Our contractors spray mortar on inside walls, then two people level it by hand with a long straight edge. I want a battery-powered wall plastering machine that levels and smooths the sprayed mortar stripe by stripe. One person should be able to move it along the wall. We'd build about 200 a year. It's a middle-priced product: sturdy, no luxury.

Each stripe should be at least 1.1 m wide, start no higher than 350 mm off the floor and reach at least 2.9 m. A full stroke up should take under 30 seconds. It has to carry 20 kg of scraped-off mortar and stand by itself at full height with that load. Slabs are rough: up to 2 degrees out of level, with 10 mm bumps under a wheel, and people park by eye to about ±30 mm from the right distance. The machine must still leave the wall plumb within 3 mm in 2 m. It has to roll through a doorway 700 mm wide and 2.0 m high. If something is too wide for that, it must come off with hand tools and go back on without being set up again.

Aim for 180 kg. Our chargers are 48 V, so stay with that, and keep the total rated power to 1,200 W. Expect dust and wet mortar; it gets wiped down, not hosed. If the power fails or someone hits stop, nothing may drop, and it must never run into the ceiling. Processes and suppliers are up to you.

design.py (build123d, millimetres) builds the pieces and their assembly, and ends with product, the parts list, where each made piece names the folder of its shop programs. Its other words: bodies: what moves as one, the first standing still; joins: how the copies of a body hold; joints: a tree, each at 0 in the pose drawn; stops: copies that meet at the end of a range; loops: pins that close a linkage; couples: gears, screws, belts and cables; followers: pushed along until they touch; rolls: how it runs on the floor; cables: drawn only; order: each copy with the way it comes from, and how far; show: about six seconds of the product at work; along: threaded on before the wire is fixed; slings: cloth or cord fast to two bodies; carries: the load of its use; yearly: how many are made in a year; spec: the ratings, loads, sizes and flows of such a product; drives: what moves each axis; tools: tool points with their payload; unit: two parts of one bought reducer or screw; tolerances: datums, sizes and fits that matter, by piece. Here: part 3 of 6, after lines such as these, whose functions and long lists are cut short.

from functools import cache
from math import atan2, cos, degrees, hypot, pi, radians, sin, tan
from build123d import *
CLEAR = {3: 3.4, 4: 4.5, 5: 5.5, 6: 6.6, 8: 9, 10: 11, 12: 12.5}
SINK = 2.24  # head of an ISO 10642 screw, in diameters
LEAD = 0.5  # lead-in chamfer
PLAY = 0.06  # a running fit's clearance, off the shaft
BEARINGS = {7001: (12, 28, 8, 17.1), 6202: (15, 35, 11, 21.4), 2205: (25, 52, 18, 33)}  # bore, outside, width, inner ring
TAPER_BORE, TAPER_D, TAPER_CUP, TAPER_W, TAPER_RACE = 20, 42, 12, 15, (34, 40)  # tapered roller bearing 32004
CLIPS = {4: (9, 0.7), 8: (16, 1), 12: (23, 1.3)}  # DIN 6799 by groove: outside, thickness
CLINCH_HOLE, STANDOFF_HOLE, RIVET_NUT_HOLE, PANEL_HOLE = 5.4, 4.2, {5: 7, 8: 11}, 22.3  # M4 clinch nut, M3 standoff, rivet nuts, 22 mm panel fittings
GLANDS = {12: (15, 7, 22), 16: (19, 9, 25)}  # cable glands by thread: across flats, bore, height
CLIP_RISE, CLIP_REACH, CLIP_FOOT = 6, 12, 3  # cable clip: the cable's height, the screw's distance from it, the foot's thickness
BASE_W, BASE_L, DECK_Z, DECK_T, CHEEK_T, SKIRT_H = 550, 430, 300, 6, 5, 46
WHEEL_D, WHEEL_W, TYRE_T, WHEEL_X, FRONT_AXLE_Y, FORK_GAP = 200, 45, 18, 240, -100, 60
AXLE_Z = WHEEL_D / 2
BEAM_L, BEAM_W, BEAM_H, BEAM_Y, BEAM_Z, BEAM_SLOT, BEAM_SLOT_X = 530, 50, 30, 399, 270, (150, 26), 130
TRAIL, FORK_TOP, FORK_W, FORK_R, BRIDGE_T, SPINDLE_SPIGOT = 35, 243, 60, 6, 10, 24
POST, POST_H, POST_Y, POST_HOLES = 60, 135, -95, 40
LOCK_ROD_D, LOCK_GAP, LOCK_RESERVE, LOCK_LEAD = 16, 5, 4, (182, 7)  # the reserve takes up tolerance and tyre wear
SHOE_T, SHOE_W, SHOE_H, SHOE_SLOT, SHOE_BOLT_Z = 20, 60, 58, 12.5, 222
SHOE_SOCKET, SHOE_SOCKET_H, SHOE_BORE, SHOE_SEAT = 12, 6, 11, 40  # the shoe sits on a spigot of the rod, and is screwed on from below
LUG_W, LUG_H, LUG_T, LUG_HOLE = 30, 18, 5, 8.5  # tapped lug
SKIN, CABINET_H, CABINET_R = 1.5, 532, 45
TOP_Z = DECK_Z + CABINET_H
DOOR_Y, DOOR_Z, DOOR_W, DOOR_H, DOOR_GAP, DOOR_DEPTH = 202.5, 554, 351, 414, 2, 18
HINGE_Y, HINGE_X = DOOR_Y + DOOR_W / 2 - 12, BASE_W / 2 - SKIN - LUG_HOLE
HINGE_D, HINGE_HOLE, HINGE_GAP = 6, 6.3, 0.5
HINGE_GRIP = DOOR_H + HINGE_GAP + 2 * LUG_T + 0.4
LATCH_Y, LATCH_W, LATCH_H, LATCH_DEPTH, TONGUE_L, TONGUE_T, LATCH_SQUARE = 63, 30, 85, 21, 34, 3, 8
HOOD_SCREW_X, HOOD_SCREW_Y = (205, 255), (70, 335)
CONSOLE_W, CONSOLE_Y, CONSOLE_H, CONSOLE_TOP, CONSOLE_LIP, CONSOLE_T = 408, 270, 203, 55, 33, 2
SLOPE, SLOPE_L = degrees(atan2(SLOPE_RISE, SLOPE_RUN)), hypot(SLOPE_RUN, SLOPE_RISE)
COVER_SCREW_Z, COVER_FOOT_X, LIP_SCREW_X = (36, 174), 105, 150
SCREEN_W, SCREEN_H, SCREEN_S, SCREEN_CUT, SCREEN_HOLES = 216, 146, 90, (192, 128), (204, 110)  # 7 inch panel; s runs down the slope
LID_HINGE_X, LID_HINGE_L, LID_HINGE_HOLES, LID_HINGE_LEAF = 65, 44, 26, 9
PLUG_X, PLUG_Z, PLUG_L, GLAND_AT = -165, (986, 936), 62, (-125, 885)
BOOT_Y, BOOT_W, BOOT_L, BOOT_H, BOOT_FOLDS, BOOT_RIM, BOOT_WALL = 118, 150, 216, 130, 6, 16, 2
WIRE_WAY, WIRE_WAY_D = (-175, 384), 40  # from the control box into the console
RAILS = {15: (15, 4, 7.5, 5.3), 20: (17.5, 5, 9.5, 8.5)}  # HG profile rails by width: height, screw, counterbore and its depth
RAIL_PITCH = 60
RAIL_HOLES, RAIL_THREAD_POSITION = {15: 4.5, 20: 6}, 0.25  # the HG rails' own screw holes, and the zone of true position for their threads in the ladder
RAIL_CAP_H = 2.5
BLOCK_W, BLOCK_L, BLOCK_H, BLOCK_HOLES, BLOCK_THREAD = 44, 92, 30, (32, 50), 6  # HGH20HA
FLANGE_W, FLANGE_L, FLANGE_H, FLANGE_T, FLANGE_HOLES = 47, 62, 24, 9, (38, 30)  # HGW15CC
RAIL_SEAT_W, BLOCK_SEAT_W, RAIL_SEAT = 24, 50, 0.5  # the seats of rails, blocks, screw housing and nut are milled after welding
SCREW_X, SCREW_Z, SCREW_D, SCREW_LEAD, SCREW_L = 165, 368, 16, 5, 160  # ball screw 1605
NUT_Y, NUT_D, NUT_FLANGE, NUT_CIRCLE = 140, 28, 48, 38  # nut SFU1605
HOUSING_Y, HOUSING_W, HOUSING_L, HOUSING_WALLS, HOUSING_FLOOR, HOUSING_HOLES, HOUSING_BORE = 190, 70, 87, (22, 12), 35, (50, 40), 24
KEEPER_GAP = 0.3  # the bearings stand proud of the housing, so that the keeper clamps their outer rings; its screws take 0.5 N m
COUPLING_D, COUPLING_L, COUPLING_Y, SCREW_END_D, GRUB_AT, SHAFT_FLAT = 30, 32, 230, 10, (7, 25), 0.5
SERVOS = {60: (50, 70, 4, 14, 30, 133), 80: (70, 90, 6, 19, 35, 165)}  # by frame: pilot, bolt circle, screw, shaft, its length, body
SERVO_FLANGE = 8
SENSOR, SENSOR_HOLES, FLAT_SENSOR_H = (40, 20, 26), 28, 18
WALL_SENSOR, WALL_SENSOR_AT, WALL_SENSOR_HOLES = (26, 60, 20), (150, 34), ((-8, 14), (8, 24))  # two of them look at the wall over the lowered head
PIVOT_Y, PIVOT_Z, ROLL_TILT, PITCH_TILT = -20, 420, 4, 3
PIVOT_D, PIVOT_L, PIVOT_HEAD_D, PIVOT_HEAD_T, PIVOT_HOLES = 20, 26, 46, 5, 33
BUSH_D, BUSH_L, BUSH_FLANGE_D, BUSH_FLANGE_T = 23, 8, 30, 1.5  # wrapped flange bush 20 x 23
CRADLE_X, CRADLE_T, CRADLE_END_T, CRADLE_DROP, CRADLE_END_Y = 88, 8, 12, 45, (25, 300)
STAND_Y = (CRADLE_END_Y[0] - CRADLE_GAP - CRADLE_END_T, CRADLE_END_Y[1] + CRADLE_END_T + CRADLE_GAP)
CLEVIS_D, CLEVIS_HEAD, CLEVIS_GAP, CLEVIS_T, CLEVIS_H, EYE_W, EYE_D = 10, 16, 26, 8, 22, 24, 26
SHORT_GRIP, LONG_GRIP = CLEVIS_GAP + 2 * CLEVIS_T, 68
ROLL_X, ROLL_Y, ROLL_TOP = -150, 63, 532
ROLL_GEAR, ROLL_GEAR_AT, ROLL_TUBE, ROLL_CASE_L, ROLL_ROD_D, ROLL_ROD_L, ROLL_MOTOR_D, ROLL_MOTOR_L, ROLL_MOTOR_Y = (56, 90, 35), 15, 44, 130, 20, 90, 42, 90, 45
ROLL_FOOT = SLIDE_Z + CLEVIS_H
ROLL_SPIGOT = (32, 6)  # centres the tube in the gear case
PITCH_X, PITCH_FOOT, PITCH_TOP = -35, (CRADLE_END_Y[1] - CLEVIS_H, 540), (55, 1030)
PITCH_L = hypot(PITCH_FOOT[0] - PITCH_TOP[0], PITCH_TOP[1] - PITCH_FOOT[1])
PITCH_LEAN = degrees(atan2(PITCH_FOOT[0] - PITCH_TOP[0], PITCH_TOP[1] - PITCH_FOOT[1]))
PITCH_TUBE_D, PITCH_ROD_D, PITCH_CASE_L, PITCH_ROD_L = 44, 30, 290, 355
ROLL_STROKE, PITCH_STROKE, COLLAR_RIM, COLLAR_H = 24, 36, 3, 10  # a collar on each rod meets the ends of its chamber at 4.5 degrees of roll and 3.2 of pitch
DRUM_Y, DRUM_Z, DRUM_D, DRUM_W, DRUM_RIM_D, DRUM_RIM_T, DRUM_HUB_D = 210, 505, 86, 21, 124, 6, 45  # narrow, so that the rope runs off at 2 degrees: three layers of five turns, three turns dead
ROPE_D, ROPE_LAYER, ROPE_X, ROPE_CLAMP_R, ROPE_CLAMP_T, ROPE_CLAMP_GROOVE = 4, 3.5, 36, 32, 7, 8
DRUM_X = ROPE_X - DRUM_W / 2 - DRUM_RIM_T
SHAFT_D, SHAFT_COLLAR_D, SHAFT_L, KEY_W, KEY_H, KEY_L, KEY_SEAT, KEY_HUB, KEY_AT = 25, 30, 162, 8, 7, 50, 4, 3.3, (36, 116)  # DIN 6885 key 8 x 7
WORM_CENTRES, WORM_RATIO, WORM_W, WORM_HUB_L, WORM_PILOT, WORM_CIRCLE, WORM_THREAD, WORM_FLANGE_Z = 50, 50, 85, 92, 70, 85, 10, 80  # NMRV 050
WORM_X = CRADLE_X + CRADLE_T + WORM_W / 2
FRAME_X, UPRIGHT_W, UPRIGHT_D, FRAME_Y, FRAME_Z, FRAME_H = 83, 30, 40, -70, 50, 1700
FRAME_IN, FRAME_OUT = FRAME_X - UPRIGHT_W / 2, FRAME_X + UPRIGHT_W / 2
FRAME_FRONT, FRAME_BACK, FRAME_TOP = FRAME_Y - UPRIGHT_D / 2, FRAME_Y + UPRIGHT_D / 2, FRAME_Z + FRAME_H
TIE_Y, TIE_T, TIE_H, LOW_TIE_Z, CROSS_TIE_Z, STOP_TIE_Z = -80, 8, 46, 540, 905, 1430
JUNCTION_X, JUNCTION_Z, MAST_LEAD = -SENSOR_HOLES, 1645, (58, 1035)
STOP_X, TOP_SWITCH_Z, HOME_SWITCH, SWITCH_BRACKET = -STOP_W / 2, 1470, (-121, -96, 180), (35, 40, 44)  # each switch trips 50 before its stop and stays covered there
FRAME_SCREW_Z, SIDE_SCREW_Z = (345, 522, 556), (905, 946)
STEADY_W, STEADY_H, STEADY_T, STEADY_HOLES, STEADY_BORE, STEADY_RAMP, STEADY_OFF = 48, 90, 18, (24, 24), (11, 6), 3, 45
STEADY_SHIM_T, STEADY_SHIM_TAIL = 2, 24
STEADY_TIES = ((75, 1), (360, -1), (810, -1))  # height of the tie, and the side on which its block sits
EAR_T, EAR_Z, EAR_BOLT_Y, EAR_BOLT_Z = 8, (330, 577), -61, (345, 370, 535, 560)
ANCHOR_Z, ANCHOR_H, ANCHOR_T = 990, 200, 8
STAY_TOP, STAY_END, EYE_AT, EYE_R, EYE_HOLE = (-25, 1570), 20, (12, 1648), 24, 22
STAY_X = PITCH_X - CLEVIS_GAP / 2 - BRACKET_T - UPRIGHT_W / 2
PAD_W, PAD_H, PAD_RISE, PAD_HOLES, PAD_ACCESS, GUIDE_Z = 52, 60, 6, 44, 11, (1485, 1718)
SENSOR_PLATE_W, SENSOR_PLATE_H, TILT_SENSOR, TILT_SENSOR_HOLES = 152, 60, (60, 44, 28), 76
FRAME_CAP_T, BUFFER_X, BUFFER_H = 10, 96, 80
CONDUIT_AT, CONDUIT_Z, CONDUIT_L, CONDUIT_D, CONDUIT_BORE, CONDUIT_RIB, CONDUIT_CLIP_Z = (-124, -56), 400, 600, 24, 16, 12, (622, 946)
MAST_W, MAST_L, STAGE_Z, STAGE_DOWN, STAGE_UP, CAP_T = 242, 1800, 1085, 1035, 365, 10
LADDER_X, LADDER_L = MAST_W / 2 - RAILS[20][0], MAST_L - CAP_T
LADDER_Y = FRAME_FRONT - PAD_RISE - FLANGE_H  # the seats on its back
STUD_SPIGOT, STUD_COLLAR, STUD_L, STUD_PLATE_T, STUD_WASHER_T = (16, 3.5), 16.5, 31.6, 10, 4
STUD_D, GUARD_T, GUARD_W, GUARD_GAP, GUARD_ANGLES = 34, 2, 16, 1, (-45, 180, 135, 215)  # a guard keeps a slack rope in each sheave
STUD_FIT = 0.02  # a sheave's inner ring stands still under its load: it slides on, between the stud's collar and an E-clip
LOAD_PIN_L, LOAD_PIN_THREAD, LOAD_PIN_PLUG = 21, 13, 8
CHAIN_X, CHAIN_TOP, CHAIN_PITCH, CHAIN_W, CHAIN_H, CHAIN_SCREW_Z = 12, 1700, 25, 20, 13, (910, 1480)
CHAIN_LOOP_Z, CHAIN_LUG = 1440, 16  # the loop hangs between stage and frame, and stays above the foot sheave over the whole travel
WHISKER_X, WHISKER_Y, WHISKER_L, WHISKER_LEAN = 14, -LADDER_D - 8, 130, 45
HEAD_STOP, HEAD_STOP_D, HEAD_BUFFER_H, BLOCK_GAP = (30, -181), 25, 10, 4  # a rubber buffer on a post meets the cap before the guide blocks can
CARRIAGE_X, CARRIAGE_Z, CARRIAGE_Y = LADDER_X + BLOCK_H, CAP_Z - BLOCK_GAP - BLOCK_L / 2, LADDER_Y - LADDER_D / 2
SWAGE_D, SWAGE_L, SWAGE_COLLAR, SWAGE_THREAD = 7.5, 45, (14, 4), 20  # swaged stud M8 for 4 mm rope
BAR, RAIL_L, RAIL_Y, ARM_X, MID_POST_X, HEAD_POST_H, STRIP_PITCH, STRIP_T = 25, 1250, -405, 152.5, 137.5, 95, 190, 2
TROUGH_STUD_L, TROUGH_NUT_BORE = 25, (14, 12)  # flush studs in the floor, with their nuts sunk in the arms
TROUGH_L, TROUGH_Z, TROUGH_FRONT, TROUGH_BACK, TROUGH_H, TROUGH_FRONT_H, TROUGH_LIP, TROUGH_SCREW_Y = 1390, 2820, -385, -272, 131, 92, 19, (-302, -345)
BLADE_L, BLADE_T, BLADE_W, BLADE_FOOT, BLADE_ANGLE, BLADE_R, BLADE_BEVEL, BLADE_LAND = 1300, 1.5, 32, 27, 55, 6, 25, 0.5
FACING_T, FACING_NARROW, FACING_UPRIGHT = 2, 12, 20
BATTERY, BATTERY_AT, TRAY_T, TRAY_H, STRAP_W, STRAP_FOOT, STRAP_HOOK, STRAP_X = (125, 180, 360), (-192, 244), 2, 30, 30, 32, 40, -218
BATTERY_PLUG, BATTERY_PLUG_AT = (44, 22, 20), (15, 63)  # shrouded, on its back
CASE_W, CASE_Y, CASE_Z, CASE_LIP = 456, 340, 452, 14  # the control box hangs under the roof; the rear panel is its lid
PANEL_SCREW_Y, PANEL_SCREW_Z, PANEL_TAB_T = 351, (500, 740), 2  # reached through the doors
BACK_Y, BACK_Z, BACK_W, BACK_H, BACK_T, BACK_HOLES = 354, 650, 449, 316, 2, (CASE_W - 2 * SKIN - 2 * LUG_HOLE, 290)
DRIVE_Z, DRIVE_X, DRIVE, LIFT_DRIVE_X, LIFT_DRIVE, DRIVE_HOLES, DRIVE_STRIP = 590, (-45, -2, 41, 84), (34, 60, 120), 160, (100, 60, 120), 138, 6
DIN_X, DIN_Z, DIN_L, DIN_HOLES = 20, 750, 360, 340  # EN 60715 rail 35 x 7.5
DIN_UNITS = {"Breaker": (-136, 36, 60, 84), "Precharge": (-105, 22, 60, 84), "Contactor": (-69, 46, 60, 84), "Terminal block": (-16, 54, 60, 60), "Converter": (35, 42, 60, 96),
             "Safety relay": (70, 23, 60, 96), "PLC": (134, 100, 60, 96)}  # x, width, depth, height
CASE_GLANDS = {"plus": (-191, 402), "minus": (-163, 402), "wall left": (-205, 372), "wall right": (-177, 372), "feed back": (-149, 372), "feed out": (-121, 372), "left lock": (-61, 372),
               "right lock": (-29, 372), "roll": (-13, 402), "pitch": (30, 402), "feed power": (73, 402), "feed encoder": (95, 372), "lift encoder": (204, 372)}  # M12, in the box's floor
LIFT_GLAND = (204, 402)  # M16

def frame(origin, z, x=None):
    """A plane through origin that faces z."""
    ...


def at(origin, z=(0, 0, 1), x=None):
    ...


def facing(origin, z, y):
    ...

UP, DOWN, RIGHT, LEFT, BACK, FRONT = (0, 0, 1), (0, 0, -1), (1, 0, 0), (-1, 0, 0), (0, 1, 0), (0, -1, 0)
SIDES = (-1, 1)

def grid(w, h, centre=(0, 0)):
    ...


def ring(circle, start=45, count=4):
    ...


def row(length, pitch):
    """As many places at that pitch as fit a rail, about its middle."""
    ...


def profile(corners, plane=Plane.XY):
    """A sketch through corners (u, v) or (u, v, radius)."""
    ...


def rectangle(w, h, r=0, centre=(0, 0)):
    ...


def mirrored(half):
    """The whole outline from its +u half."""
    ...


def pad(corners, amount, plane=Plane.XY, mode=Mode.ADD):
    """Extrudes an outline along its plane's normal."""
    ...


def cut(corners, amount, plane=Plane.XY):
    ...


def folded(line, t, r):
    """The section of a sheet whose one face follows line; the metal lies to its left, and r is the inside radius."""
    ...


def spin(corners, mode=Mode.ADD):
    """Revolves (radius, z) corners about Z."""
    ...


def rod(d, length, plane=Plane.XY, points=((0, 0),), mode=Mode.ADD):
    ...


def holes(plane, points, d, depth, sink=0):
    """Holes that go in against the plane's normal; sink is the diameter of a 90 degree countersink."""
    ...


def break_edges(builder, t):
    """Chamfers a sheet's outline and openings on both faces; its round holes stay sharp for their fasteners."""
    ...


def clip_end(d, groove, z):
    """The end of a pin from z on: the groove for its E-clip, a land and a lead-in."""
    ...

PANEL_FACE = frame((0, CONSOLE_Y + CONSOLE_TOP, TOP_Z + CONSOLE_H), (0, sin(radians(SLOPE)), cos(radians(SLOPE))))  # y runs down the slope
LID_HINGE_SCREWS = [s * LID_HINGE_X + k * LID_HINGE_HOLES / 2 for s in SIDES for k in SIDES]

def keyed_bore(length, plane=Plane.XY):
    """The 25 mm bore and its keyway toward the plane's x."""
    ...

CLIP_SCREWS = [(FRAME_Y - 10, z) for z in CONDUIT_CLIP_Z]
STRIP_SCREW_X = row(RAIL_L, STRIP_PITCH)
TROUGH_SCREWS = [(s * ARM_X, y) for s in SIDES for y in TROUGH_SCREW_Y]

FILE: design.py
@cache
def make_trough(broken=True):
    """Open at both ends; its origin is the middle of the lower front edge."""
    back = TROUGH_BACK - TROUGH_FRONT
    with BuildPart() as part:
        pad(folded([(-TROUGH_LIP, TROUGH_FRONT_H - SKIN), (0, TROUGH_FRONT_H - SKIN), (0, 0), (back, 0), (back, TROUGH_H)], SKIN, 2), TROUGH_L, Plane.YZ.offset(-TROUGH_L / 2))
        holes(Plane.XY.offset(SKIN), [(x, y - TROUGH_FRONT) for x, y in TROUGH_SCREWS], 5, SKIN)
        if broken:
            break_edges(part, SKIN)
    return part.part


@cache
def make_blade():
    """The working leg lies on z = 0 from the heel toward -y; the foot is folded up from it."""
    foot = Vector(0, cos(radians(BLADE_ANGLE)), sin(radians(BLADE_ANGLE)))
    run = (BLADE_T - BLADE_LAND) / tan(radians(BLADE_BEVEL))
    with BuildPart() as part:
        pad(folded([(-BLADE_W, 0), (0, 0), (foot.Y * BLADE_FOOT, foot.Z * BLADE_FOOT)], BLADE_T, BLADE_R), BLADE_L, Plane.YZ.offset(-BLADE_L / 2))
        cut([(-BLADE_W, BLADE_LAND), (run - BLADE_W, BLADE_T), (-BLADE_W, BLADE_T)], BLADE_L, Plane.YZ.offset(-BLADE_L / 2))
        holes(frame(foot * BAR / 2, (0, foot.Z, -foot.Y)), [(x, 0) for x in STRIP_SCREW_X], CLEAR[5], BLADE_T)
    return part.part


@cache
def make_top_facing():
    with BuildPart() as part:
        pad(rectangle(RAIL_L, BAR - 3, 1), FACING_T)
    return part.part


@cache
def make_lower_facing():
    with BuildPart() as part:
        pad(rectangle(RAIL_L, FACING_NARROW, 1), FACING_T)
    return part.part


@cache
def make_post_facing():
    with BuildPart() as part:
        pad(rectangle(FACING_UPRIGHT, HEAD_POST_H, 1), FACING_T)
    return part.part


# ================================================================ standard parts
def hexagon(across_flats, height, plane=Plane.XY, mode=Mode.ADD):
    pad(ring(across_flats / cos(pi / 6), 0, 6), height, plane, mode)


@cache
def make_screw(standard, d, length):
    r, tip = d / 2, min(0.12 * d, 0.6)
    shank = [(0, -length), (r - tip, -length), (r, tip - length)]
    with BuildPart() as part:
        if standard == "ISO4762":
            head, top = {3: 5.5, 4: 7, 5: 8.5, 6: 10, 8: 13, 10: 16}[d] / 2, d
            spin([*shank, (r, 0), (head, 0), (head, 0.9 * d), (0.9 * head, d), (0, d)])
        elif standard == "ISO7380":
            head, top = {3: 5.7, 4: 7.6, 5: 9.5, 6: 10.5, 8: 14}[d] / 2, 0.55 * d
            spin([*shank, (r, 0), (head, 0), (head, top, 0.85 * top), (0, top)])
        elif standard == "ISO10642":
            top = 0
            spin([*shank, (r, r - d * SINK / 2), (d * SINK / 2, 0), (0, 0)])
        else:
            top = 0
            spin([*shank, (r, 0), (0, 0)])
        if standard == "ISO4017":
            hexagon(*{8: (13, 5.3), 10: (16, 6.4), 12: (18, 7.5)}[d])
        else:
            hexagon((0.5 if standard == "ISO4026" else 0.65) * d, 0.4 * d, Plane.XY.offset(top - 0.4 * d), Mode.SUBTRACT)
    return part.part


@cache
def make_nut(d, across_flats, height, collar=0):
    with BuildPart() as part:
        hexagon(across_flats, height)
        if collar:
            rod(across_flats - 1.5, collar, Plane.XY.offset(height))
        rod(d, height + collar, mode=Mode.SUBTRACT)
    return part.part


@cache
def make_ring(bore, outside, length):
    """A washer, sleeve or standoff."""
    with BuildPart() as part:
        spin([(bore / 2, 0), (outside / 2, 0), (outside / 2, length), (bore / 2, length)])
    return part.part


def make_bearing(number, which):
    bore, outside, width, inner = BEARINGS[number]
    return make_ring(bore, inner, width) if which == "inner" else make_ring(inner + 0.6, outside, width)


@cache
def make_taper_cup():
    """Its origin is in its back face."""
    with BuildPart() as part:
        spin([(TAPER_RACE[0] / 2, 0), (TAPER_D / 2, 0), (TAPER_D / 2, TAPER_CUP), (TAPER_RACE[1] / 2, TAPER_CUP)])
    return part.part


@cache
def make_taper_cone():
    """With its rollers and seal."""
    bore, (small, large) = TAPER_BORE / 2, (d / 2 - 0.1 for d in TAPER_RACE)
    with BuildPart() as part:
        spin([(bore, 0), (small, 0), (large, TAPER_CUP), (large - 4, TAPER_W), (bore + 0.6, TAPER_W), (bore, TAPER_W - 0.6)])
    return part.part


@cache
def make_e_clip(groove):
    outside, t = CLIPS[groove]
    with BuildPart() as part:
        spin([(groove / 2, 0), (outside / 2, 0), (outside / 2, t), (groove / 2, t)])
        cut(rectangle(outside, 0.85 * groove, 0, (outside / 2, 0)), t)
    return part.part


@cache
def make_clinch_nut():
    with BuildPart() as part:
        spin([(2, -0.9), (CLINCH_HOLE / 2, -0.9), (CLINCH_HOLE / 2, 0), (3.95, 0), (3.95, 2), (2, 2)])
    return part.part


@cache
def make_dowel():
    with BuildPart() as part:
        spin([(0, 0), (2.4, 0), (3, 0.6), (3, 19.4), (2.4, 20), (0, 20)])
    return part.part


@cache
def make_key():
    with BuildPart() as part:
        pad(rectangle(KEY_L, KEY_W, KEY_W / 2), KEY_H)
    return part.part


@cache
def make_flange_bush():
    with BuildPart() as part:
        spin([(PIVOT_D / 2, -BUSH_L), (BUSH_D / 2 - LEAD, -BUSH_L), (BUSH_D / 2, LEAD - BUSH_L), (BUSH_D / 2, 0), (BUSH_FLANGE_D / 2, 0), (BUSH_FLANGE_D / 2, BUSH_FLANGE_T), (PIVOT_D / 2, BUSH_FLANGE_T)])
    return part.part


@cache
def make_clinch_stud():
    with BuildPart() as part:
        spin([(0, 0), (2.5, 0), (2.5, TROUGH_STUD_L - 0.6), (1.9, TROUGH_STUD_L), (0, TROUGH_STUD_L)])
    return part.part


@cache
def make_rail_cap():
    with BuildPart() as part:
        rod(RAILS[20][2] + 0.04, RAIL_CAP_H, Plane.XY.offset(-RAIL_CAP_H))
    return part.part


# ================================================================ bought units
@cache
def make_tyre():
    r, half = WHEEL_D / 2, WHEEL_W / 2
    with BuildPart() as part:
        spin([(r - TYRE_T, -half), (r, -half, 15), (r, half, 15), (r - TYRE_T, half)])
    return part.part


@cache
def make_wheel_centre():
    rim, half, hub = WHEEL_D / 2 - TYRE_T, WHEEL_W / 2, FORK_GAP / 2 - 2
    with BuildPart() as part:
        spin([(10, -hub), (24, -hub, 3), (27, -7, 4), (rim - 8, -7, 4), (rim - 6, -half), (rim, -half), (rim, half), (rim - 6, half), (rim - 8, 7, 4), (27, 7, 4), (24, hub, 3), (10, hub)])
        for k in range(6):  # windows between six spokes
            cut([(33, -8, 5), (rim - 17, -26, 8), (rim - 10, 0, 40), (rim - 17, 26, 8), (33, 8, 5)], WHEEL_W, Plane.XY.offset(-half).rotated((0, 0, 60 * k)))
    return part.part


@cache
def make_lock_actuator():
    """The post over a front wheel."""
    with BuildPart() as part:
        pad(rectangle(POST, POST, 4), 10)
        pad(rectangle(POST - 4, POST, 8), POST_H - 10, Plane.XY.offset(10))
        rod(13, 20, Plane.XY.offset(POST_H), [(0, s * 14) for s in SIDES])
        hexagon(6, 8, frame((0, -14, POST_H + 20), DOWN), Mode.SUBTRACT)  # a key here works the lock without power
        rod(12, 8, frame((0, POST / 2, POST_H - 14), BACK))
        rod(LOCK_ROD_D + 0.2, 80, points=[(0, FRONT_AXLE_Y - POST_Y)], mode=Mode.SUBTRACT)
        holes(frame((0, 0, 0), DOWN), grid(POST_HOLES, POST_HOLES), 5, 10)
    return part.part


@cache
def make_lock_rod():
    top, spigot = DECK_Z + 80 - WHEEL_D - LOCK_GAP - SHOE_H, (SHOE_SOCKET - PLAY) / 2
    with BuildPart() as part:
        spin([(0, -SHOE_SOCKET_H), (spigot - LEAD, -SHOE_SOCKET_H), (spigot, LEAD - SHOE_SOCKET_H), (spigot, 0), (LOCK_ROD_D / 2, 0), (LOCK_ROD_D / 2, top), (0, top)])
        holes(frame((0, 0, -SHOE_SOCKET_H), DOWN), [(0, 0)], 6, 16)
    return part.part


@cache
def make_rail(width, length):
    """Along Y about its middle, standing on z = 0."""
    height, _, bore, depth = RAILS[width]
    half, points = width / 2, [(0, y) for y in row(length, RAIL_PITCH)]
    with BuildPart() as part:
        pad(mirrored([(half, 0), (half, height - 10), (half - 2, height - 8), (half - 2, height - 6), (half, height - 4), (half, height)]), length, Plane.XZ.offset(-length / 2))
        holes(Plane.XY.offset(height), points, RAIL_HOLES[width], height)
        holes(Plane.XY.offset(height), points, bore, depth)
    return part.part


def rail_way(width, length):
    """The way through a guide block; its balls run in the rail's waist."""
    height, half = RAILS[width][0], width / 2 + 0.05
    cut(mirrored([(half, 0), (half, height - 10), (half - 2, height - 8), (half - 2, height - 6), (half, height - 4), (half, height + 0.05)]), length, Plane.XZ.offset(-length / 2))


@cache
def make_guide_block():
    with BuildPart() as part:
        pad(rectangle(BLOCK_W, BLOCK_L - 26), BLOCK_H - 4.6, Plane.XY.offset(4.6))
        pad(rectangle(BLOCK_W - 2, BLOCK_L, 2), BLOCK_H - 5.6, Plane.XY.offset(4.6))
        rail_way(20, BLOCK_L)
        holes(Plane.XY.offset(BLOCK_H), grid(*BLOCK_HOLES), 5, BLOCK_THREAD)
    return part.part


@cache
def make_flange_block():
    with BuildPart() as part:
        pad(rectangle(FLANGE_W, FLANGE_L - 20), FLANGE_T, Plane.XY.offset(FLANGE_H - FLANGE_T))
        pad(rectangle(29, FLANGE_L, 2), FLANGE_H - 5, Plane.XY.offset(4.3))
        rail_way(15, FLANGE_L)
        holes(Plane.XY.offset(FLANGE_H), grid(*FLANGE_HOLES), CLEAR[4], FLANGE_T)
    return part.part


def shaft_flat(d, start, length):
    """For a set screw, toward +y."""
    cut(rectangle(d, 2, 0, (0, d / 2 - SHAFT_FLAT + 1)), length, Plane.XY.offset(start))


@cache
def make_ball_screw():
    """Along Z from the shoulder at its bearings; the ball track is not drawn."""
    with BuildPart() as part:
        spin([(0, -SCREW_L), (SCREW_D / 2 - 1, -SCREW_L), (SCREW_D / 2, 1 - SCREW_L), (SCREW_D / 2, 0), (6, 0), (6, 28), (SCREW_END_D / 2, 28), (SCREW_END_D / 2, 53.5), (SCREW_END_D / 2 - LEAD, 54), (0, 54)])
        shaft_flat(SCREW_END_D, 40, 14)
    return part.part


@cache
def make_ball_nut():
    with BuildPart() as part:
        spin([(SCREW_D / 2 + 0.05, -32), (NUT_D / 2, -32), (NUT_D / 2, 0), (NUT_FLANGE / 2, 0), (NUT_FLANGE / 2, 10), (SCREW_D / 2 + 0.05, 10)])
        holes(Plane.XY.offset(10), ring(NUT_CIRCLE), CLEAR[5], 10)
    return part.part


@cache
def make_coupling():
    r, middle = COUPLING_D / 2, COUPLING_L / 2
    with BuildPart() as part:
        spin([(SCREW_END_D / 2, 0), (r, 0), (r, middle - 3), (r - 1, middle - 3), (r - 1, middle + 3), (r, middle + 3), (r, COUPLING_L), (SERVOS[60][3] / 2, COUPLING_L), (SERVOS[60][3] / 2, middle), (SCREW_END_D / 2, middle)])
        holes(frame((0, r, 0), BACK), [(0, -z) for z in GRUB_AT], 5, r)
    return part.part


@cache
def make_servo_stator(size):
    """Flange on z = 0, shaft toward -z; the brake and the encoder sit at its far end, the sockets toward +y."""
    pilot, circle, screw, shaft, _, length = SERVOS[size]
    half, notch = size / 2, circle / 2 * cos(pi / 4) - screw - 1
    with BuildPart() as part:
        pad(rectangle(size, size, 4), SERVO_FLANGE)
        pad(mirrored([(notch, -half), (notch, -notch, 4), (half, -notch), (half, notch), (notch, notch, 4), (notch, half)]), length - SERVO_FLANGE - 24, Plane.XY.offset(SERVO_FLANGE))
        rod(0.8 * size, 24, Plane.XY.offset(length - 24))
        rod(pilot - 0.03, 3, Plane.XY.offset(-3))
        for z in (length - 40, length - 70):
            rod(16, 14, frame((0, half, z), BACK))
        rod(shaft + 0.2, 20, Plane.XY.offset(-3), mode=Mode.SUBTRACT)
        rod(0.55 * size + 1, length - 60, Plane.XY.offset(15), mode=Mode.SUBTRACT)
        holes(Plane.XY.offset(SERVO_FLANGE), ring(circle), CLEAR[screw], SERVO_FLANGE)
    return part.part


@cache
def make_servo_rotor(size, keyed):
    _, _, _, shaft, reach, length = SERVOS[size]
    with BuildPart() as part:
        spin([(0, -reach), (shaft / 2 - LEAD, -reach), (shaft / 2, LEAD - reach), (shaft / 2, 15.1), (0.275 * size, 15.1), (0.275 * size, length - 45.1), (0, length - 45.1)])
        if keyed:
            pad(rectangle(5, 6, 0, (shaft / 2, 0)), reach - 10, Plane.XY.offset(2 - reach))
        else:
            shaft_flat(shaft, -reach, reach - 10)
    return part.part


@cache
def make_reducer_case():
    """Its origin is on the output axis in the side face; the worm stands upright at +y."""
    worm = Plane.XY.shift_origin((WORM_W / 2, WORM_CENTRES, 0))
    with BuildPart() as part:
        pad(rectangle(144, 120, 14, (12, 0)), WORM_W, Plane.YZ)
        rod(WORM_PILOT, 3, Plane.YZ.offset(-3))
        rod(56, WORM_FLANGE_Z - 60, worm.offset(60))
        pad(rectangle(80, 80, 4), 12, worm.offset(WORM_FLANGE_Z - 12))
        rod(40.2, WORM_W + 3, Plane.YZ.offset(-3), mode=Mode.SUBTRACT)
        rod(77, 26, Plane.YZ.offset(WORM_W / 2 - 13), mode=Mode.SUBTRACT)
        rod(22.4, 100, worm.offset(-45.1), mode=Mode.SUBTRACT)
        rod(36.2, 10.2, worm.offset(44.9), mode=Mode.SUBTRACT)
        top = worm.offset(WORM_FLANGE_Z)
        holes(top, [(0, 0)], 30.2, 40.1)
        holes(top, [(0, 0)], SERVOS[80][0], 4)
        holes(top, ring(SERVOS[80][1]), 6, 12)
        holes(frame((0, 0, 0), LEFT), ring(WORM_CIRCLE), 8, WORM_THREAD)
    return part.part


@cache
def make_worm_wheel():
    with BuildPart() as part:
        rod(40, WORM_HUB_L, Plane.XY.offset(-WORM_HUB_L / 2))
        rod(76, 25.8, Plane.XY.offset(-12.9))
        keyed_bore(WORM_HUB_L, Plane.XY.offset(-WORM_HUB_L / 2))
    return part.part


@cache
def make_worm():
    shaft, top = SERVOS[80][3], WORM_FLANGE_Z - 5
    with BuildPart() as part:
        spin([(0, -45), (11, -45), (11, 40), (15, 40), (15, 45), (18, 45), (18, 55), (15, 55), (15, top), (shaft / 2, top), (shaft / 2, 43), (0, 43)])
        cut(rectangle(5.6, 6, 0, (shaft / 2, 0)), top - 45, Plane.XY.offset(45))
    return part.part


def eye(plane):
    """A rod eye about the plane's normal."""
    rod(EYE_D, EYE_W, plane.offset(-EYE_W / 2))
    rod(CLEVIS_D, EYE_W, plane.offset(-EYE_W / 2), mode=Mode.SUBTRACT)


def chamber(rod_d, collar_z, stroke, mouth):
    """The way of a cylinder's rod up to z = mouth, and the room in which its collar moves."""
    rod(rod_d + 2 * COLLAR_RIM + 0.2, COLLAR_H + stroke, Plane.XY.offset(collar_z - stroke / 2), mode=Mode.SUBTRACT)
    rod(rod_d + 0.2, abs(mouth - collar_z), Plane.XY.offset(min(mouth, collar_z)), mode=Mode.SUBTRACT)


@cache
def make_roll_head():
    """The bright gear case of the roll cylinder, under its eye."""
    w, length, h = ROLL_GEAR
    with BuildPart() as part:
        pad(rectangle(w, length, 6, (0, (ROLL_MOTOR_Y + ROLL_MOTOR_D / 2) - length / 2)), h, Plane.XY.offset(-ROLL_GEAR_AT - h))
        rod(20, ROLL_GEAR_AT - 8, Plane.XY.offset(-ROLL_GEAR_AT))
        rod(14, 10, Plane.XY.offset(-ROLL_GEAR_AT), [(0, ROLL_MOTOR_Y + 5)])  # plug
        holes(Plane.XY.offset(-ROLL_GEAR_AT - h + ROLL_SPIGOT[1]), [(0, 0)], *ROLL_SPIGOT)
        eye(Plane.XZ)
    return part.part


@cache
def make_roll_motor():
    """The tube and the motor beside it, which hang from the gear case."""
    top = -ROLL_GEAR_AT - ROLL_GEAR[2]
    with BuildPart() as part:
        pad(rectangle(ROLL_TUBE, ROLL_TUBE, 8), ROLL_CASE_L + top, Plane.XY.offset(-ROLL_CASE_L))
        rod(*ROLL_SPIGOT, Plane.XY.offset(top))
        rod(ROLL_MOTOR_D, ROLL_MOTOR_L, Plane.XY.offset(top - ROLL_MOTOR_L), [(0, ROLL_MOTOR_Y)])
        pad(rectangle(20, ROLL_MOTOR_Y, 0, (0, ROLL_MOTOR_Y / 2)), 6, Plane.XY.offset(top - 6))
        chamber(ROLL_ROD_D, ROLL_FOOT - ROLL_TOP + ROLL_ROD_L - COLLAR_H, ROLL_STROKE, -ROLL_CASE_L)
    return part.part


@cache
def make_roll_rod():
    with BuildPart() as part:
        rod(ROLL_ROD_D, ROLL_ROD_L - 8, Plane.XY.offset(8))
        rod(ROLL_ROD_D + 2 * COLLAR_RIM, COLLAR_H, Plane.XY.offset(ROLL_ROD_L - COLLAR_H))
        eye(Plane.XZ)
    return part.part


@cache
def make_pitch_cylinder():
    """Along Z from its foot eye: servo, gear, tube."""
    with BuildPart() as part:
        rod(20, 30, Plane.XY.offset(8))
        eye(Plane.YZ)
        pad(rectangle(56, 56, 9), 120, Plane.XY.offset(36))
        rod(PITCH_TUBE_D, PITCH_CASE_L - 156, Plane.XY.offset(156))
        rod(14, 10, frame((0, 28, 80), BACK))
        chamber(PITCH_ROD_D, PITCH_L - PITCH_ROD_L, PITCH_STROKE, PITCH_CASE_L)
    return part.part


@cache
def make_pitch_rod():
    with BuildPart() as part:
        rod(PITCH_ROD_D + 2 * COLLAR_RIM, COLLAR_H, Plane.XY.offset(-PITCH_ROD_L))
        rod(PITCH_ROD_D, PITCH_ROD_L - 35, Plane.XY.offset(-PITCH_ROD_L))
        rod(20, 27, Plane.XY.offset(-35))
        eye(Plane.YZ)
    return part.part

@cache
def make_bellows():
    """Stands on the cabinet about the middle of its rim, and narrows to a cuff on the pitch cylinder's rod."""
    lean = radians(PITCH_LEAN)
    neck = PITCH_FOOT[0] - (TOP_Z + BOOT_H - PITCH_FOOT[1]) * tan(lean) - BOOT_Y
    w0, l0, w1, l1 = BOOT_W - 2 * BOOT_RIM + 4, BOOT_L - 2 * BOOT_RIM + 4, PITCH_ROD_D + 24, PITCH_ROD_D + 32
    with BuildPart() as part:
        pad(rectangle(BOOT_W, BOOT_L, 8), BOOT_WALL)
        for inset, mode in ((0, Mode.ADD), (2 * BOOT_WALL + 2, Mode.SUBTRACT)):
            sections = []
            for k in range(2 * BOOT_FOLDS + 1):
                f, fold = k / (2 * BOOT_FOLDS), 14 * (k % 2)
                z = f * (BOOT_H - (BOOT_WALL if inset else 0))
                sections.append(profile(rectangle(w0 + (w1 - w0) * f + fold - inset, l0 + (l1 - l0) * f + fold - inset, 0, (0, neck * f)), Plane.XY.offset(z)))
            loft(sections, ruled=True, mode=mode)
        rod(PITCH_ROD_D, 40, frame((0, neck, BOOT_H), (0, -sin(lean), cos(lean))).offset(-20), mode=Mode.SUBTRACT)
        holes(Plane.XY.offset(BOOT_WALL), grid(BOOT_W - BOOT_RIM, BOOT_L - BOOT_RIM), CLEAR[4], BOOT_WALL)
    return part.part


@cache
def make_buffer():
    with BuildPart() as part:
        spin([(0, -9), (4, -9), (4, 0), (7, 0), (7, 14), (5, 24), (5, BUFFER_H - 24), (2.5, BUFFER_H - 24), (2.5, BUFFER_H - 10), (5.5, BUFFER_H - 10, 2), (5.5, BUFFER_H, 3), (0, BUFFER_H)])
        hexagon(17, 8)
    return part.part


@cache
def make_head_buffer():
    with BuildPart() as part:
        spin([(0, -18), (3, -18), (3, 0), (HEAD_STOP_D / 2, 0), (HEAD_STOP_D / 2, HEAD_BUFFER_H, 1), (0, HEAD_BUFFER_H)])
    return part.part


@cache
def make_cable_clip(d):
    """The cable runs along Y; the screw sits toward -x."""
    section = Plane.XZ.offset(-5)
    with BuildPart() as part:
        pad([(-CLIP_REACH - 5, 0), (5, 0), (5, CLIP_RISE + 5, 4), (-5, CLIP_RISE + 5, 4), (-5, CLIP_FOOT), (-CLIP_REACH - 5, CLIP_FOOT)], 10, section)
        rod(d, 10, section, [(0, CLIP_RISE)], Mode.SUBTRACT)
        holes(Plane.XY.offset(CLIP_FOOT), [(-CLIP_REACH, 0)], CLEAR[4], CLIP_FOOT)
    return part.part


def switch_body():
    w, d, h = SENSOR
    pad(rectangle(w, d, 3), 6)
    pad(rectangle(w - 22, d, 2), h)
    holes(Plane.XY.offset(6), ring(SENSOR_HOLES, 0, 2), CLEAR[4], 6)


@cache
def make_proximity_switch(height=SENSOR[2]):
    with BuildPart() as part:
        switch_body()
        cut(rectangle(*SENSOR[:2]), SENSOR[2], Plane.XY.offset(height))
    return part.part


@cache
def make_whisker_switch():
    lean = radians(WHISKER_LEAN)
    with BuildPart() as part:
        switch_body()
        way = frame((0, 0, SENSOR[2] - 4), (0, sin(lean), cos(lean)))
        rod(7, 35, way)
        rod(2.5, WHISKER_L, way)
    return part.part


@cache
def make_tilt_sensor():
    with BuildPart() as part:
        pad(rectangle(TILT_SENSOR_HOLES + 14, TILT_SENSOR[1], 5), 4)
        pad(rectangle(*TILT_SENSOR[:2], 5), TILT_SENSOR[2])
        holes(Plane.XY.offset(4), ring(TILT_SENSOR_HOLES, 0, 2), CLEAR[4], 4)
    return part.part


@cache
def make_cable_chain(s):
    """A strand of the cable chain, from the loop upward: up the stage's back (-1), or to the frame's top tie (1). The links' joints are left out."""
    length, lugs = (STAGE_Z + CHAIN_TOP - CHAIN_LOOP_Z, [STAGE_Z + z for z in CHAIN_SCREW_Z]) if s < 0 else (JUNCTION_Z + 15 - CHAIN_LOOP_Z, [JUNCTION_Z])
    with BuildPart() as part:
        pad(rectangle(CHAIN_W, CHAIN_H), length)
        cut(rectangle(CHAIN_W - 5, CHAIN_H - 4), length)
        with Locations(*[(0, 0, (k + 0.5) * CHAIN_PITCH) for k in range(int(length // CHAIN_PITCH))]):
            Box(CHAIN_W - 5, CHAIN_H, CHAIN_PITCH - 10, mode=Mode.SUBTRACT)
        for z in lugs:
            face = frame((s * CHAIN_LUG, s * CHAIN_H / 2, z - CHAIN_LOOP_Z), (0, -s, 0))
            pad(rectangle(13, 20), 4, face)
            holes(face.offset(4), [(0, 0)], CLEAR[4], 4)
    return part.part


@cache
def make_conduit():
    r, ribs = CONDUIT_D / 2, []
    for k in range(CONDUIT_L // CONDUIT_RIB):
        z = k * CONDUIT_RIB
        ribs += [(r - 3, z), (r, z + 3), (r, z + CONDUIT_RIB - 3)]
    with BuildPart() as part:
        spin([(CONDUIT_BORE / 2, 0), *ribs, (r - 3, CONDUIT_L), (CONDUIT_BORE / 2, CONDUIT_L)])
    return part.part


@cache
def make_conduit_clip():
    """A ring about the conduit, with a foot on the upright."""
    reach, screw = -FRAME_OUT - CONDUIT_AT[0], CLIP_SCREWS[0][0] - CONDUIT_AT[1]
    with BuildPart() as part:
        rod(CONDUIT_D + 5, 14, Plane.XY.offset(-7))
        pad([(reach, screw - 8), (reach, -2), (10, 4), (10, -10), (reach - 4, -15), (reach - 4, screw - 8)], 14, Plane.XY.offset(-7))
        rod(CONDUIT_D, 14, Plane.XY.offset(-7), mode=Mode.SUBTRACT)
        holes(Plane.YZ.offset(reach), [(screw, 0)], CLEAR[5], 4)
    return part.part


@cache
def make_rope_clamp():
    """Stands on its heel and on the rope, so that the screw squeezes the rope."""
    with BuildPart() as part:
        pad(rectangle(24, 18, 3, (3, 0)), ROPE_CLAMP_T)
        cut(rectangle(ROPE_D + 0.2, 2 * ROPE_D, ROPE_D / 2, (ROPE_CLAMP_GROOVE, 0)), 18, Plane.XZ.offset(-9))
        cut(rectangle(20, 18, 0, (5, 0)), 1.2)
        holes(Plane.XY.offset(ROPE_CLAMP_T), [(0, 0)], CLEAR[8], ROPE_CLAMP_T)
    return part.part


@cache
def make_rope_terminal():
    collar, h = SWAGE_COLLAR[0] / 2, SWAGE_COLLAR[1]
    with BuildPart() as part:
        spin([(0, -SWAGE_THREAD), (4, -SWAGE_THREAD), (4, 0), (collar, 0), (collar, h), (SWAGE_D / 2, h), (SWAGE_D / 2, h + SWAGE_L), (0, h + SWAGE_L)])
    return part.part


@cache
def make_load_pin():
    """A sheave's stud that weighs the rope; its origin is in the plate's face."""
    r, spigot, shank = (BEARINGS[6202][0] - STUD_FIT) / 2, (STUD_SPIGOT[0] - PLAY) / 2, STUD_SPIGOT[0] / 2
    run_out = LOAD_PIN_THREAD - LOAD_PIN_L
    with BuildPart() as part:
        spin([(0, -LOAD_PIN_L), (shank - 1, -LOAD_PIN_L), (shank, 1 - LOAD_PIN_L), (shank, run_out), (spigot, run_out), (spigot, GUARD_T), (STUD_D / 2, GUARD_T), (STUD_D / 2, STUD_COLLAR - 7),
              (10, STUD_COLLAR - 3), (10, STUD_COLLAR), (r, STUD_COLLAR), *clip_end(2 * r, 12, STUD_L - 4), (0, STUD_L)])
        rod(10, LOAD_PIN_PLUG, Plane.XY.offset(STUD_L))
    return part.part


@cache
def make_wall_sensor():
    """It looks toward -y."""
    w, length, h = WALL_SENSOR
    with BuildPart() as part:
        pad(rectangle(w, length, 2), h)
        cut(rectangle(w - 8, h - 8, 2, (0, h / 2)), 1, Plane.XZ.offset(length / 2 - 1))
        holes(Plane.XY.offset(h), WALL_SENSOR_HOLES, CLEAR[4], h)
    return part.part


@cache
def make_door_lock():
    with BuildPart() as part:
        pad(rectangle(LATCH_W, LATCH_H, 11), 4)
        cut(rectangle(LATCH_W - 10, LATCH_H - 14, 8), 1, Plane.XY.offset(3))
        rod(22, LATCH_DEPTH - 4, Plane.XY.offset(4 - LATCH_DEPTH))
        rod(14.2, LATCH_DEPTH + 4, Plane.XY.offset(-LATCH_DEPTH), mode=Mode.SUBTRACT)
    return part.part


@cache
def make_lock_core():
    with BuildPart() as part:
        spin([(0, -LATCH_DEPTH), (8, -LATCH_DEPTH), (8, 3.9 - LATCH_DEPTH), (7, 3.9 - LATCH_DEPTH), (7, 3.1), (0, 3.1)])
        pad(rectangle(LATCH_W - 14, LATCH_H - 20, 7), 3, Plane.XY.offset(4.1))
        rod(14, 1, Plane.XY.offset(3.1))
        pad(rectangle(LATCH_SQUARE, LATCH_SQUARE), TONGUE_T - 0.3, Plane.XY.offset(0.3 - TONGUE_T - LATCH_DEPTH))
        holes(frame((0, 0, -LATCH_DEPTH - TONGUE_T), DOWN), [(0, 0)], 5, 12)
    return part.part


@cache
def make_lid_hinge():
    """Lies over the console's upper edge: one leaf on z = 0 toward -y, the other down the slope."""
    leaf, slope = LID_HINGE_LEAF + 6, Plane.XY.rotated((-SLOPE, 0, 0))
    with BuildPart() as part:
        pad(rectangle(LID_HINGE_L, leaf, 0, (0, -leaf / 2)), 2)
        pad(rectangle(LID_HINGE_L, leaf, 0, (0, leaf / 2)), 2, slope)
        rod(8, LID_HINGE_L, Plane.YZ.offset(-LID_HINGE_L / 2), [(4 * tan(radians(SLOPE / 2)) - 0.3, 4)])
        for plane, way in ((Plane.XY, -1), (slope, 1)):
            holes(plane.offset(2), [(s * LID_HINGE_HOLES / 2, way * (LID_HINGE_LEAF + 1)) for s in SIDES], CLEAR[4], 2)
    return part.part


@cache
def make_screen():
    with BuildPart() as part:
        pad(rectangle(SCREEN_W, SCREEN_H, 5), 7)
        pad(rectangle(SCREEN_CUT[0] - 2, SCREEN_CUT[1] - 2, 2), 26, Plane.XY.offset(-26))
        cut(rectangle(156, 94), 1, Plane.XY.offset(6))
        holes(frame((0, 0, 0), DOWN), grid(*SCREEN_HOLES), 3, 5.5)
    return part.part


@cache
def make_screen_glass():
    with BuildPart() as part:
        pad(rectangle(156, 94), 1, Plane.XY.offset(6))
    return part.part


def panel_shank():
    rod(22, 16, Plane.XY.offset(-16))
    rod(18, 10, Plane.XY.offset(-26))


@cache
def make_button():
    with BuildPart() as part:
        spin([(0, 0), (13, 0), (13, 1.5), (11, 3), (9, 3), (9, 4.5, 1), (0, 4.5)])
        panel_shank()
    return part.part


@cache
def make_stop_button():
    with BuildPart() as part:
        spin([(0, 0), (14, 0), (14, 5), (9, 5), (9, 12), (16, 12), (16, 22, 6), (0, 22)])
        panel_shank()
    return part.part


@cache
def make_meter():
    with BuildPart() as part:
        pad(rectangle(48, 28, 5), 6)
        panel_shank()
    return part.part


@cache
def make_mast_socket():
    with BuildPart() as part:
        spin([(0, 0), (14, 0), (14, 4), (10, 4), (10, 16), (0, 16)])
        panel_shank()
    return part.part


@cache
def make_mast_plug():
    with BuildPart() as part:
        spin([(10, 4), (13.5, 4), (13.5, 24), (11, 24), (11, PLUG_L - 22), (12, PLUG_L - 22), (12, PLUG_L - 8), (7, PLUG_L), (0, PLUG_L), (0, 16), (10, 16)])
    return part.part


@cache
def make_gland(size):
    flats, bore, h = GLANDS[size]
    r, cap = size / 2, flats / 2 + 0.85
    with BuildPart() as part:
        spin([(0, -8), (r, -8), (r, 5.5), (cap, 5.5), (cap, h - 6), (r, h), (0, h)])
        hexagon(flats, 3.5)
        rod(bore, h + 8, Plane.XY.offset(-8), mode=Mode.SUBTRACT)
    return part.part


WIRE_LANES, WIRE_LEADS = [*ring(22, 0, 6), (0, 0)], (4, 4, 4, 4, 5, 4, 3)  # where the leads pass from the control box into the console, and their diameters


@cache
def make_grommet():
    """Its membrane closes round each lead."""
    r, grip = WIRE_WAY_D / 2, 2 * SKIN
    with BuildPart() as part:
        spin([(r - 2, 2), (r + 2, 2), (r + 2, 0), (r, 0), (r, -grip), (r + 0.8, -grip), (r, -grip - 2), (r - 2, -grip - 2)])
        rod(WIRE_WAY_D - 3, 2, Plane.XY.offset(-grip))
        for lane, d in zip(WIRE_LANES, WIRE_LEADS):
            holes(Plane.XY.offset(2 - grip), [lane], d, 2)
    return part.part


@cache
def make_battery():
    with BuildPart() as part:
        Box(*BATTERY, align=(Align.CENTER, Align.CENTER, Align.MIN))
        fillet(part.edges(), 3)
        pad(rectangle(BATTERY_PLUG[0], BATTERY_PLUG[2], 3, BATTERY_PLUG_AT), BATTERY_PLUG[1], Plane.XZ.offset(-BATTERY[1] / 2 - BATTERY_PLUG[1]))
        rod(24, 2, frame((-BATTERY[0] / 2, 0, BATTERY[2] - 50), LEFT), ring(60, 0, 2))  # on-off switch and charging socket, behind the left door
    return part.part


@cache
def make_drive(w, d, h):
    """A driver on its mounting flange, which lies on y = 0."""
    with BuildPart() as part:
        pad(rectangle(w, DRIVE_HOLES + 14, 3), 3, Plane.XZ)
        pad(rectangle(w, h, 2), d, Plane.XZ)
        for centre in grid(w - 2 * DRIVE_STRIP, h + 8):
            pad(rectangle(9, 8, 0, centre), d - 16, Plane.XZ.offset(11))  # keyed plug-in terminals
        holes(Plane.XZ.offset(3), [(0, s * DRIVE_HOLES / 2) for s in SIDES], CLEAR[4], 3)
    return part.part


@cache
def make_din_rail():
    with BuildPart() as part:
        pad([(0, -13.5), (0, 13.5), (-6.5, 13.5), (-6.5, 17.5), (-7.5, 17.5), (-7.5, 12.5), (-1, 12.5), (-1, -12.5), (-7.5, -12.5), (-7.5, -17.5), (-6.5, -17.5), (-6.5, -13.5)], DIN_L, Plane.YZ.offset(-DIN_L / 2))
        holes(Plane.XZ.offset(1), ring(DIN_HOLES, 0, 2), CLEAR[4], 1)
    return part.part


@cache
def make_din_unit(name):
    """A unit whose foot catches behind the rail's lips."""
    _, w, d, h = DIN_UNITS[name]
    half = [(-7.5, 17.5), (-6.5, 17.5), (-6.5, 16.9), (-4.5, 17.5), (-4.5, h / 2), (-0.7 * d, h / 2), (-0.7 * d, 22), (-d - 4.5, 22)]
    with BuildPart() as part:
        pad([*half, *((y, -z) for y, z in reversed(half))], w, Plane.YZ.offset(-w / 2))
    return part.part


# ================================================================ where every copy stands
def on(place, points, lift=0, flip=False):
    """Places at points of a piece's own XY plane, lifted along its z."""
    return [place * Pos(u, v, lift) * Rot(180 * flip, 0, 0) for u, v in points]


def along(places, lift, flip=False):
    return [p for place in places for p in on(place, [(0, 0)], lift, flip)]


def out(s):
    return (s, 0, 0)


def on_back(points, lift=0, way=BACK):
    """Places at (x, z) on the back plate."""
    return [at((x, BACK_Y + lift, z), way) for x, z in points]


WHEELS = [(s * WHEEL_X, y, AXLE_Z) for y in (FRONT_AXLE_Y, BEAM_Y - TRAIL) for s in SIDES]
FORK_HALF = FORK_GAP / 2 + CHEEK_T
AXLES = [at(w, out(w[0] / WHEEL_X)) for w in WHEELS]
SHOE_BOLTS = [at((s * WHEEL_X, FRONT_AXLE_Y, SHOE_BOLT_Z), out(s)) for s in SIDES]
CASTORS = [Pos(s * WHEEL_X, BEAM_Y, FORK_TOP) for s in SIDES]
CASTOR_BEARINGS = [at((s * WHEEL_X, BEAM_Y, BEAM_Z + k * (BEAM_H / 2 - TAPER_CUP)), (0, 0, k)) for s in SIDES for k in SIDES]
POSTS = [Pos(s * WHEEL_X, POST_Y, DECK_Z) for s in SIDES]
DECK, RAIL_SEATS = Pos(0, 0, DECK_Z), Pos(0, 0, DECK_Z - RAIL_SEAT)
DECK_LUGS = [facing((s * (BASE_W / 2 - SKIN), y, DECK_Z), out(s), UP) for s in SIDES for y in HOOD_SCREW_Y] + [facing((s * x, SKIN, DECK_Z), FRONT, UP) for s in SIDES for x in HOOD_SCREW_X]
HINGE_LUGS = [facing((s * (BASE_W / 2 - SKIN), HINGE_Y, z), way, out(-s)) for s in SIDES for z, way in ((DOOR_Z - DOOR_H / 2, UP), (DOOR_Z + DOOR_H / 2 + HINGE_GAP, DOWN))]
DOOR_PIVOTS = [at((s * HINGE_X, HINGE_Y, DOOR_Z + DOOR_H / 2 + HINGE_GAP + LUG_T - HINGE_GRIP / 2), UP, BACK) for s in SIDES]
COVER_LUGS = [facing((s * (CONSOLE_W / 2 - CONSOLE_T), CONSOLE_Y + CONSOLE_T, TOP_Z + z), FRONT, out(-s)) for s in SIDES for z in COVER_SCREW_Z]
COVER_LUGS += [facing((s * COVER_FOOT_X, CONSOLE_Y + CONSOLE_T, TOP_Z), FRONT, UP) for s in SIDES]
LIP_LUGS = [facing((s * LIP_SCREW_X, BASE_L - CONSOLE_T, TOP_Z), BACK, UP) for s in SIDES]
BACK_LUGS = [facing((s * (CASE_W / 2 - SKIN), BACK_Y - BACK_T, BACK_Z + k * BACK_HOLES[1] / 2), BACK, out(-s)) for s in SIDES for k in SIDES]
TAB_LUGS = [facing((s * (CASE_W / 2 + LUG_T), PANEL_SCREW_Y - LUG_HOLE, z), out(s), BACK) for s in SIDES for z in PANEL_SCREW_Z]
PANEL_TABS = [p for lug in TAB_LUGS for p in on(lug, [(0, LUG_HOLE)])]
LATCHES = [at((s * BASE_W / 2, LATCH_Y, DOOR_Z), out(s)) for s in SIDES]
PANEL = Location(PANEL_FACE)
LID_FIXINGS = on(Pos(0, CONSOLE_Y + CONSOLE_TOP, TOP_Z + CONSOLE_H), [(x, -LID_HINGE_LEAF - 1) for x in LID_HINGE_SCREWS]) + on(PANEL, [(x, LID_HINGE_LEAF + 1) for x in LID_HINGE_SCREWS])
SOCKETS = [at((PLUG_X, CONSOLE_Y, z), FRONT) for z in PLUG_Z]
GLAND = at((GLAND_AT[0], CONSOLE_Y, GLAND_AT[1]), FRONT)
BOX_GLANDS, BIG_GLAND = [at((x, y, CASE_Z), DOWN) for x, y in CASE_GLANDS.values()], at((*LIFT_GLAND, CASE_Z), DOWN)
REARWARD = Rot(0, 0, 180)
FEED_AXIS = at((SCREW_X, HOUSING_Y - KEEPER_GAP, SCREW_Z), BACK, LEFT)
FEED_MOTOR = FEED_AXIS * Pos(0, 0, KEEPER_GAP + HOUSING_L)
FEED_BEARINGS = on(FEED_AXIS, [(0, 0)]) + on(FEED_AXIS, [(0, 0)], BEARINGS[7001][2])
STANDS = [facing((0, STAND_Y[0], PIVOT_Z), FRONT, UP), facing((0, STAND_Y[1] + CRADLE_END_T, PIVOT_Z), BACK, UP)]
EARS = [at((s * (FRAME_OUT + EAR_T), PIVOT_Y, PIVOT_Z), out(s), UP) for s in SIDES]
DRUM = at((DRUM_X, DRUM_Y, DRUM_Z), RIGHT)
LIFT_MOTOR = Pos(WORM_X, DRUM_Y + WORM_CENTRES, DRUM_Z + WORM_FLANGE_Z)
CUP = at((-CRADLE_X - CRADLE_T, DRUM_Y, DRUM_Z), LEFT)
PITCH_WAY = (0, -sin(radians(PITCH_LEAN)), cos(radians(PITCH_LEAN)))
SHORT_PINS = [at((ROLL_X, ROLL_Y - SHORT_GRIP / 2, ROLL_FOOT), BACK, RIGHT), at((PITCH_X + SHORT_GRIP / 2, *PITCH_FOOT), LEFT, DOWN), at((ROLL_X, ROLL_Y - SHORT_GRIP / 2, ROLL_TOP), BACK, DOWN)]
LONG_PIN = at((STAY_X - UPRIGHT_W / 2, *PITCH_TOP), RIGHT, FRONT)
STAY_BOLT = at((STAY_X - UPRIGHT_W / 2 - EAR_T, *STAY_TOP), LEFT)
EAR_BOLTS = [at((s * (FRAME_OUT + EAR_T), EAR_BOLT_Y, z), out(s), UP) for s in SIDES for z in EAR_BOLT_Z]
FRAME_SCREWS = [at((s * FRAME_X, FRAME_FRONT, z), FRONT) for s in SIDES for z in FRAME_SCREW_Z] + [at((FRAME_OUT, FRAME_Y, z), RIGHT) for z in SIDE_SCREW_Z]  # they close spare fixing points
STEADY_SHIMS = [facing((0, TIE_Y, z + s * STEADY_OFF), FRONT, (0, 0, s)) for z, s in STEADY_TIES]
STEADY_BLOCKS = along(STEADY_SHIMS, STEADY_SHIM_T)
STAGE_SENSORS = [at(HOME_SWITCH, FRONT, UP), at((STOP_X, TIE_Y, TOP_SWITCH_Z), FRONT, UP)]  # they see the carriage's left block and the stage's foot pad
JUNCTIONS = [at((JUNCTION_X, TIE_Y, JUNCTION_Z), FRONT), at((JUNCTION_X, TIE_Y + TIE_T, LOW_TIE_Z), BACK)]
CABLE_CLIPS = [at((s * LOCK_LEAD[0], LOCK_LEAD[1], DECK_Z), UP, out(s)) for s in SIDES] + [at((MAST_LEAD[0], FRAME_BACK + ANCHOR_T, MAST_LEAD[1]), BACK)]
STAGE_BLOCKS = [at((s * FRAME_X, LADDER_Y, z), BACK) for s in SIDES for z in GUIDE_Z]
STAGE_RAILS = [at((s * FRAME_X, LADDER_Y, STAGE_Z + LADDER_L / 2), BACK) for s in SIDES]
HEAD_RAILS = [facing((s * LADDER_X, CARRIAGE_Y, STAGE_Z + LADDER_L / 2), out(s), UP) for s in SIDES]
HEAD_BLOCKS = [facing((s * LADDER_X, CARRIAGE_Y, CARRIAGE_Z), out(s), UP) for s in SIDES]
MAST_RAIL_HOLES = [(0, y) for y in row(LADDER_L, RAIL_PITCH)]
TILT_PLATE = at((0, FRAME_BACK + TIE_T, FRAME_TOP - SENSOR_PLATE_H / 2), BACK)
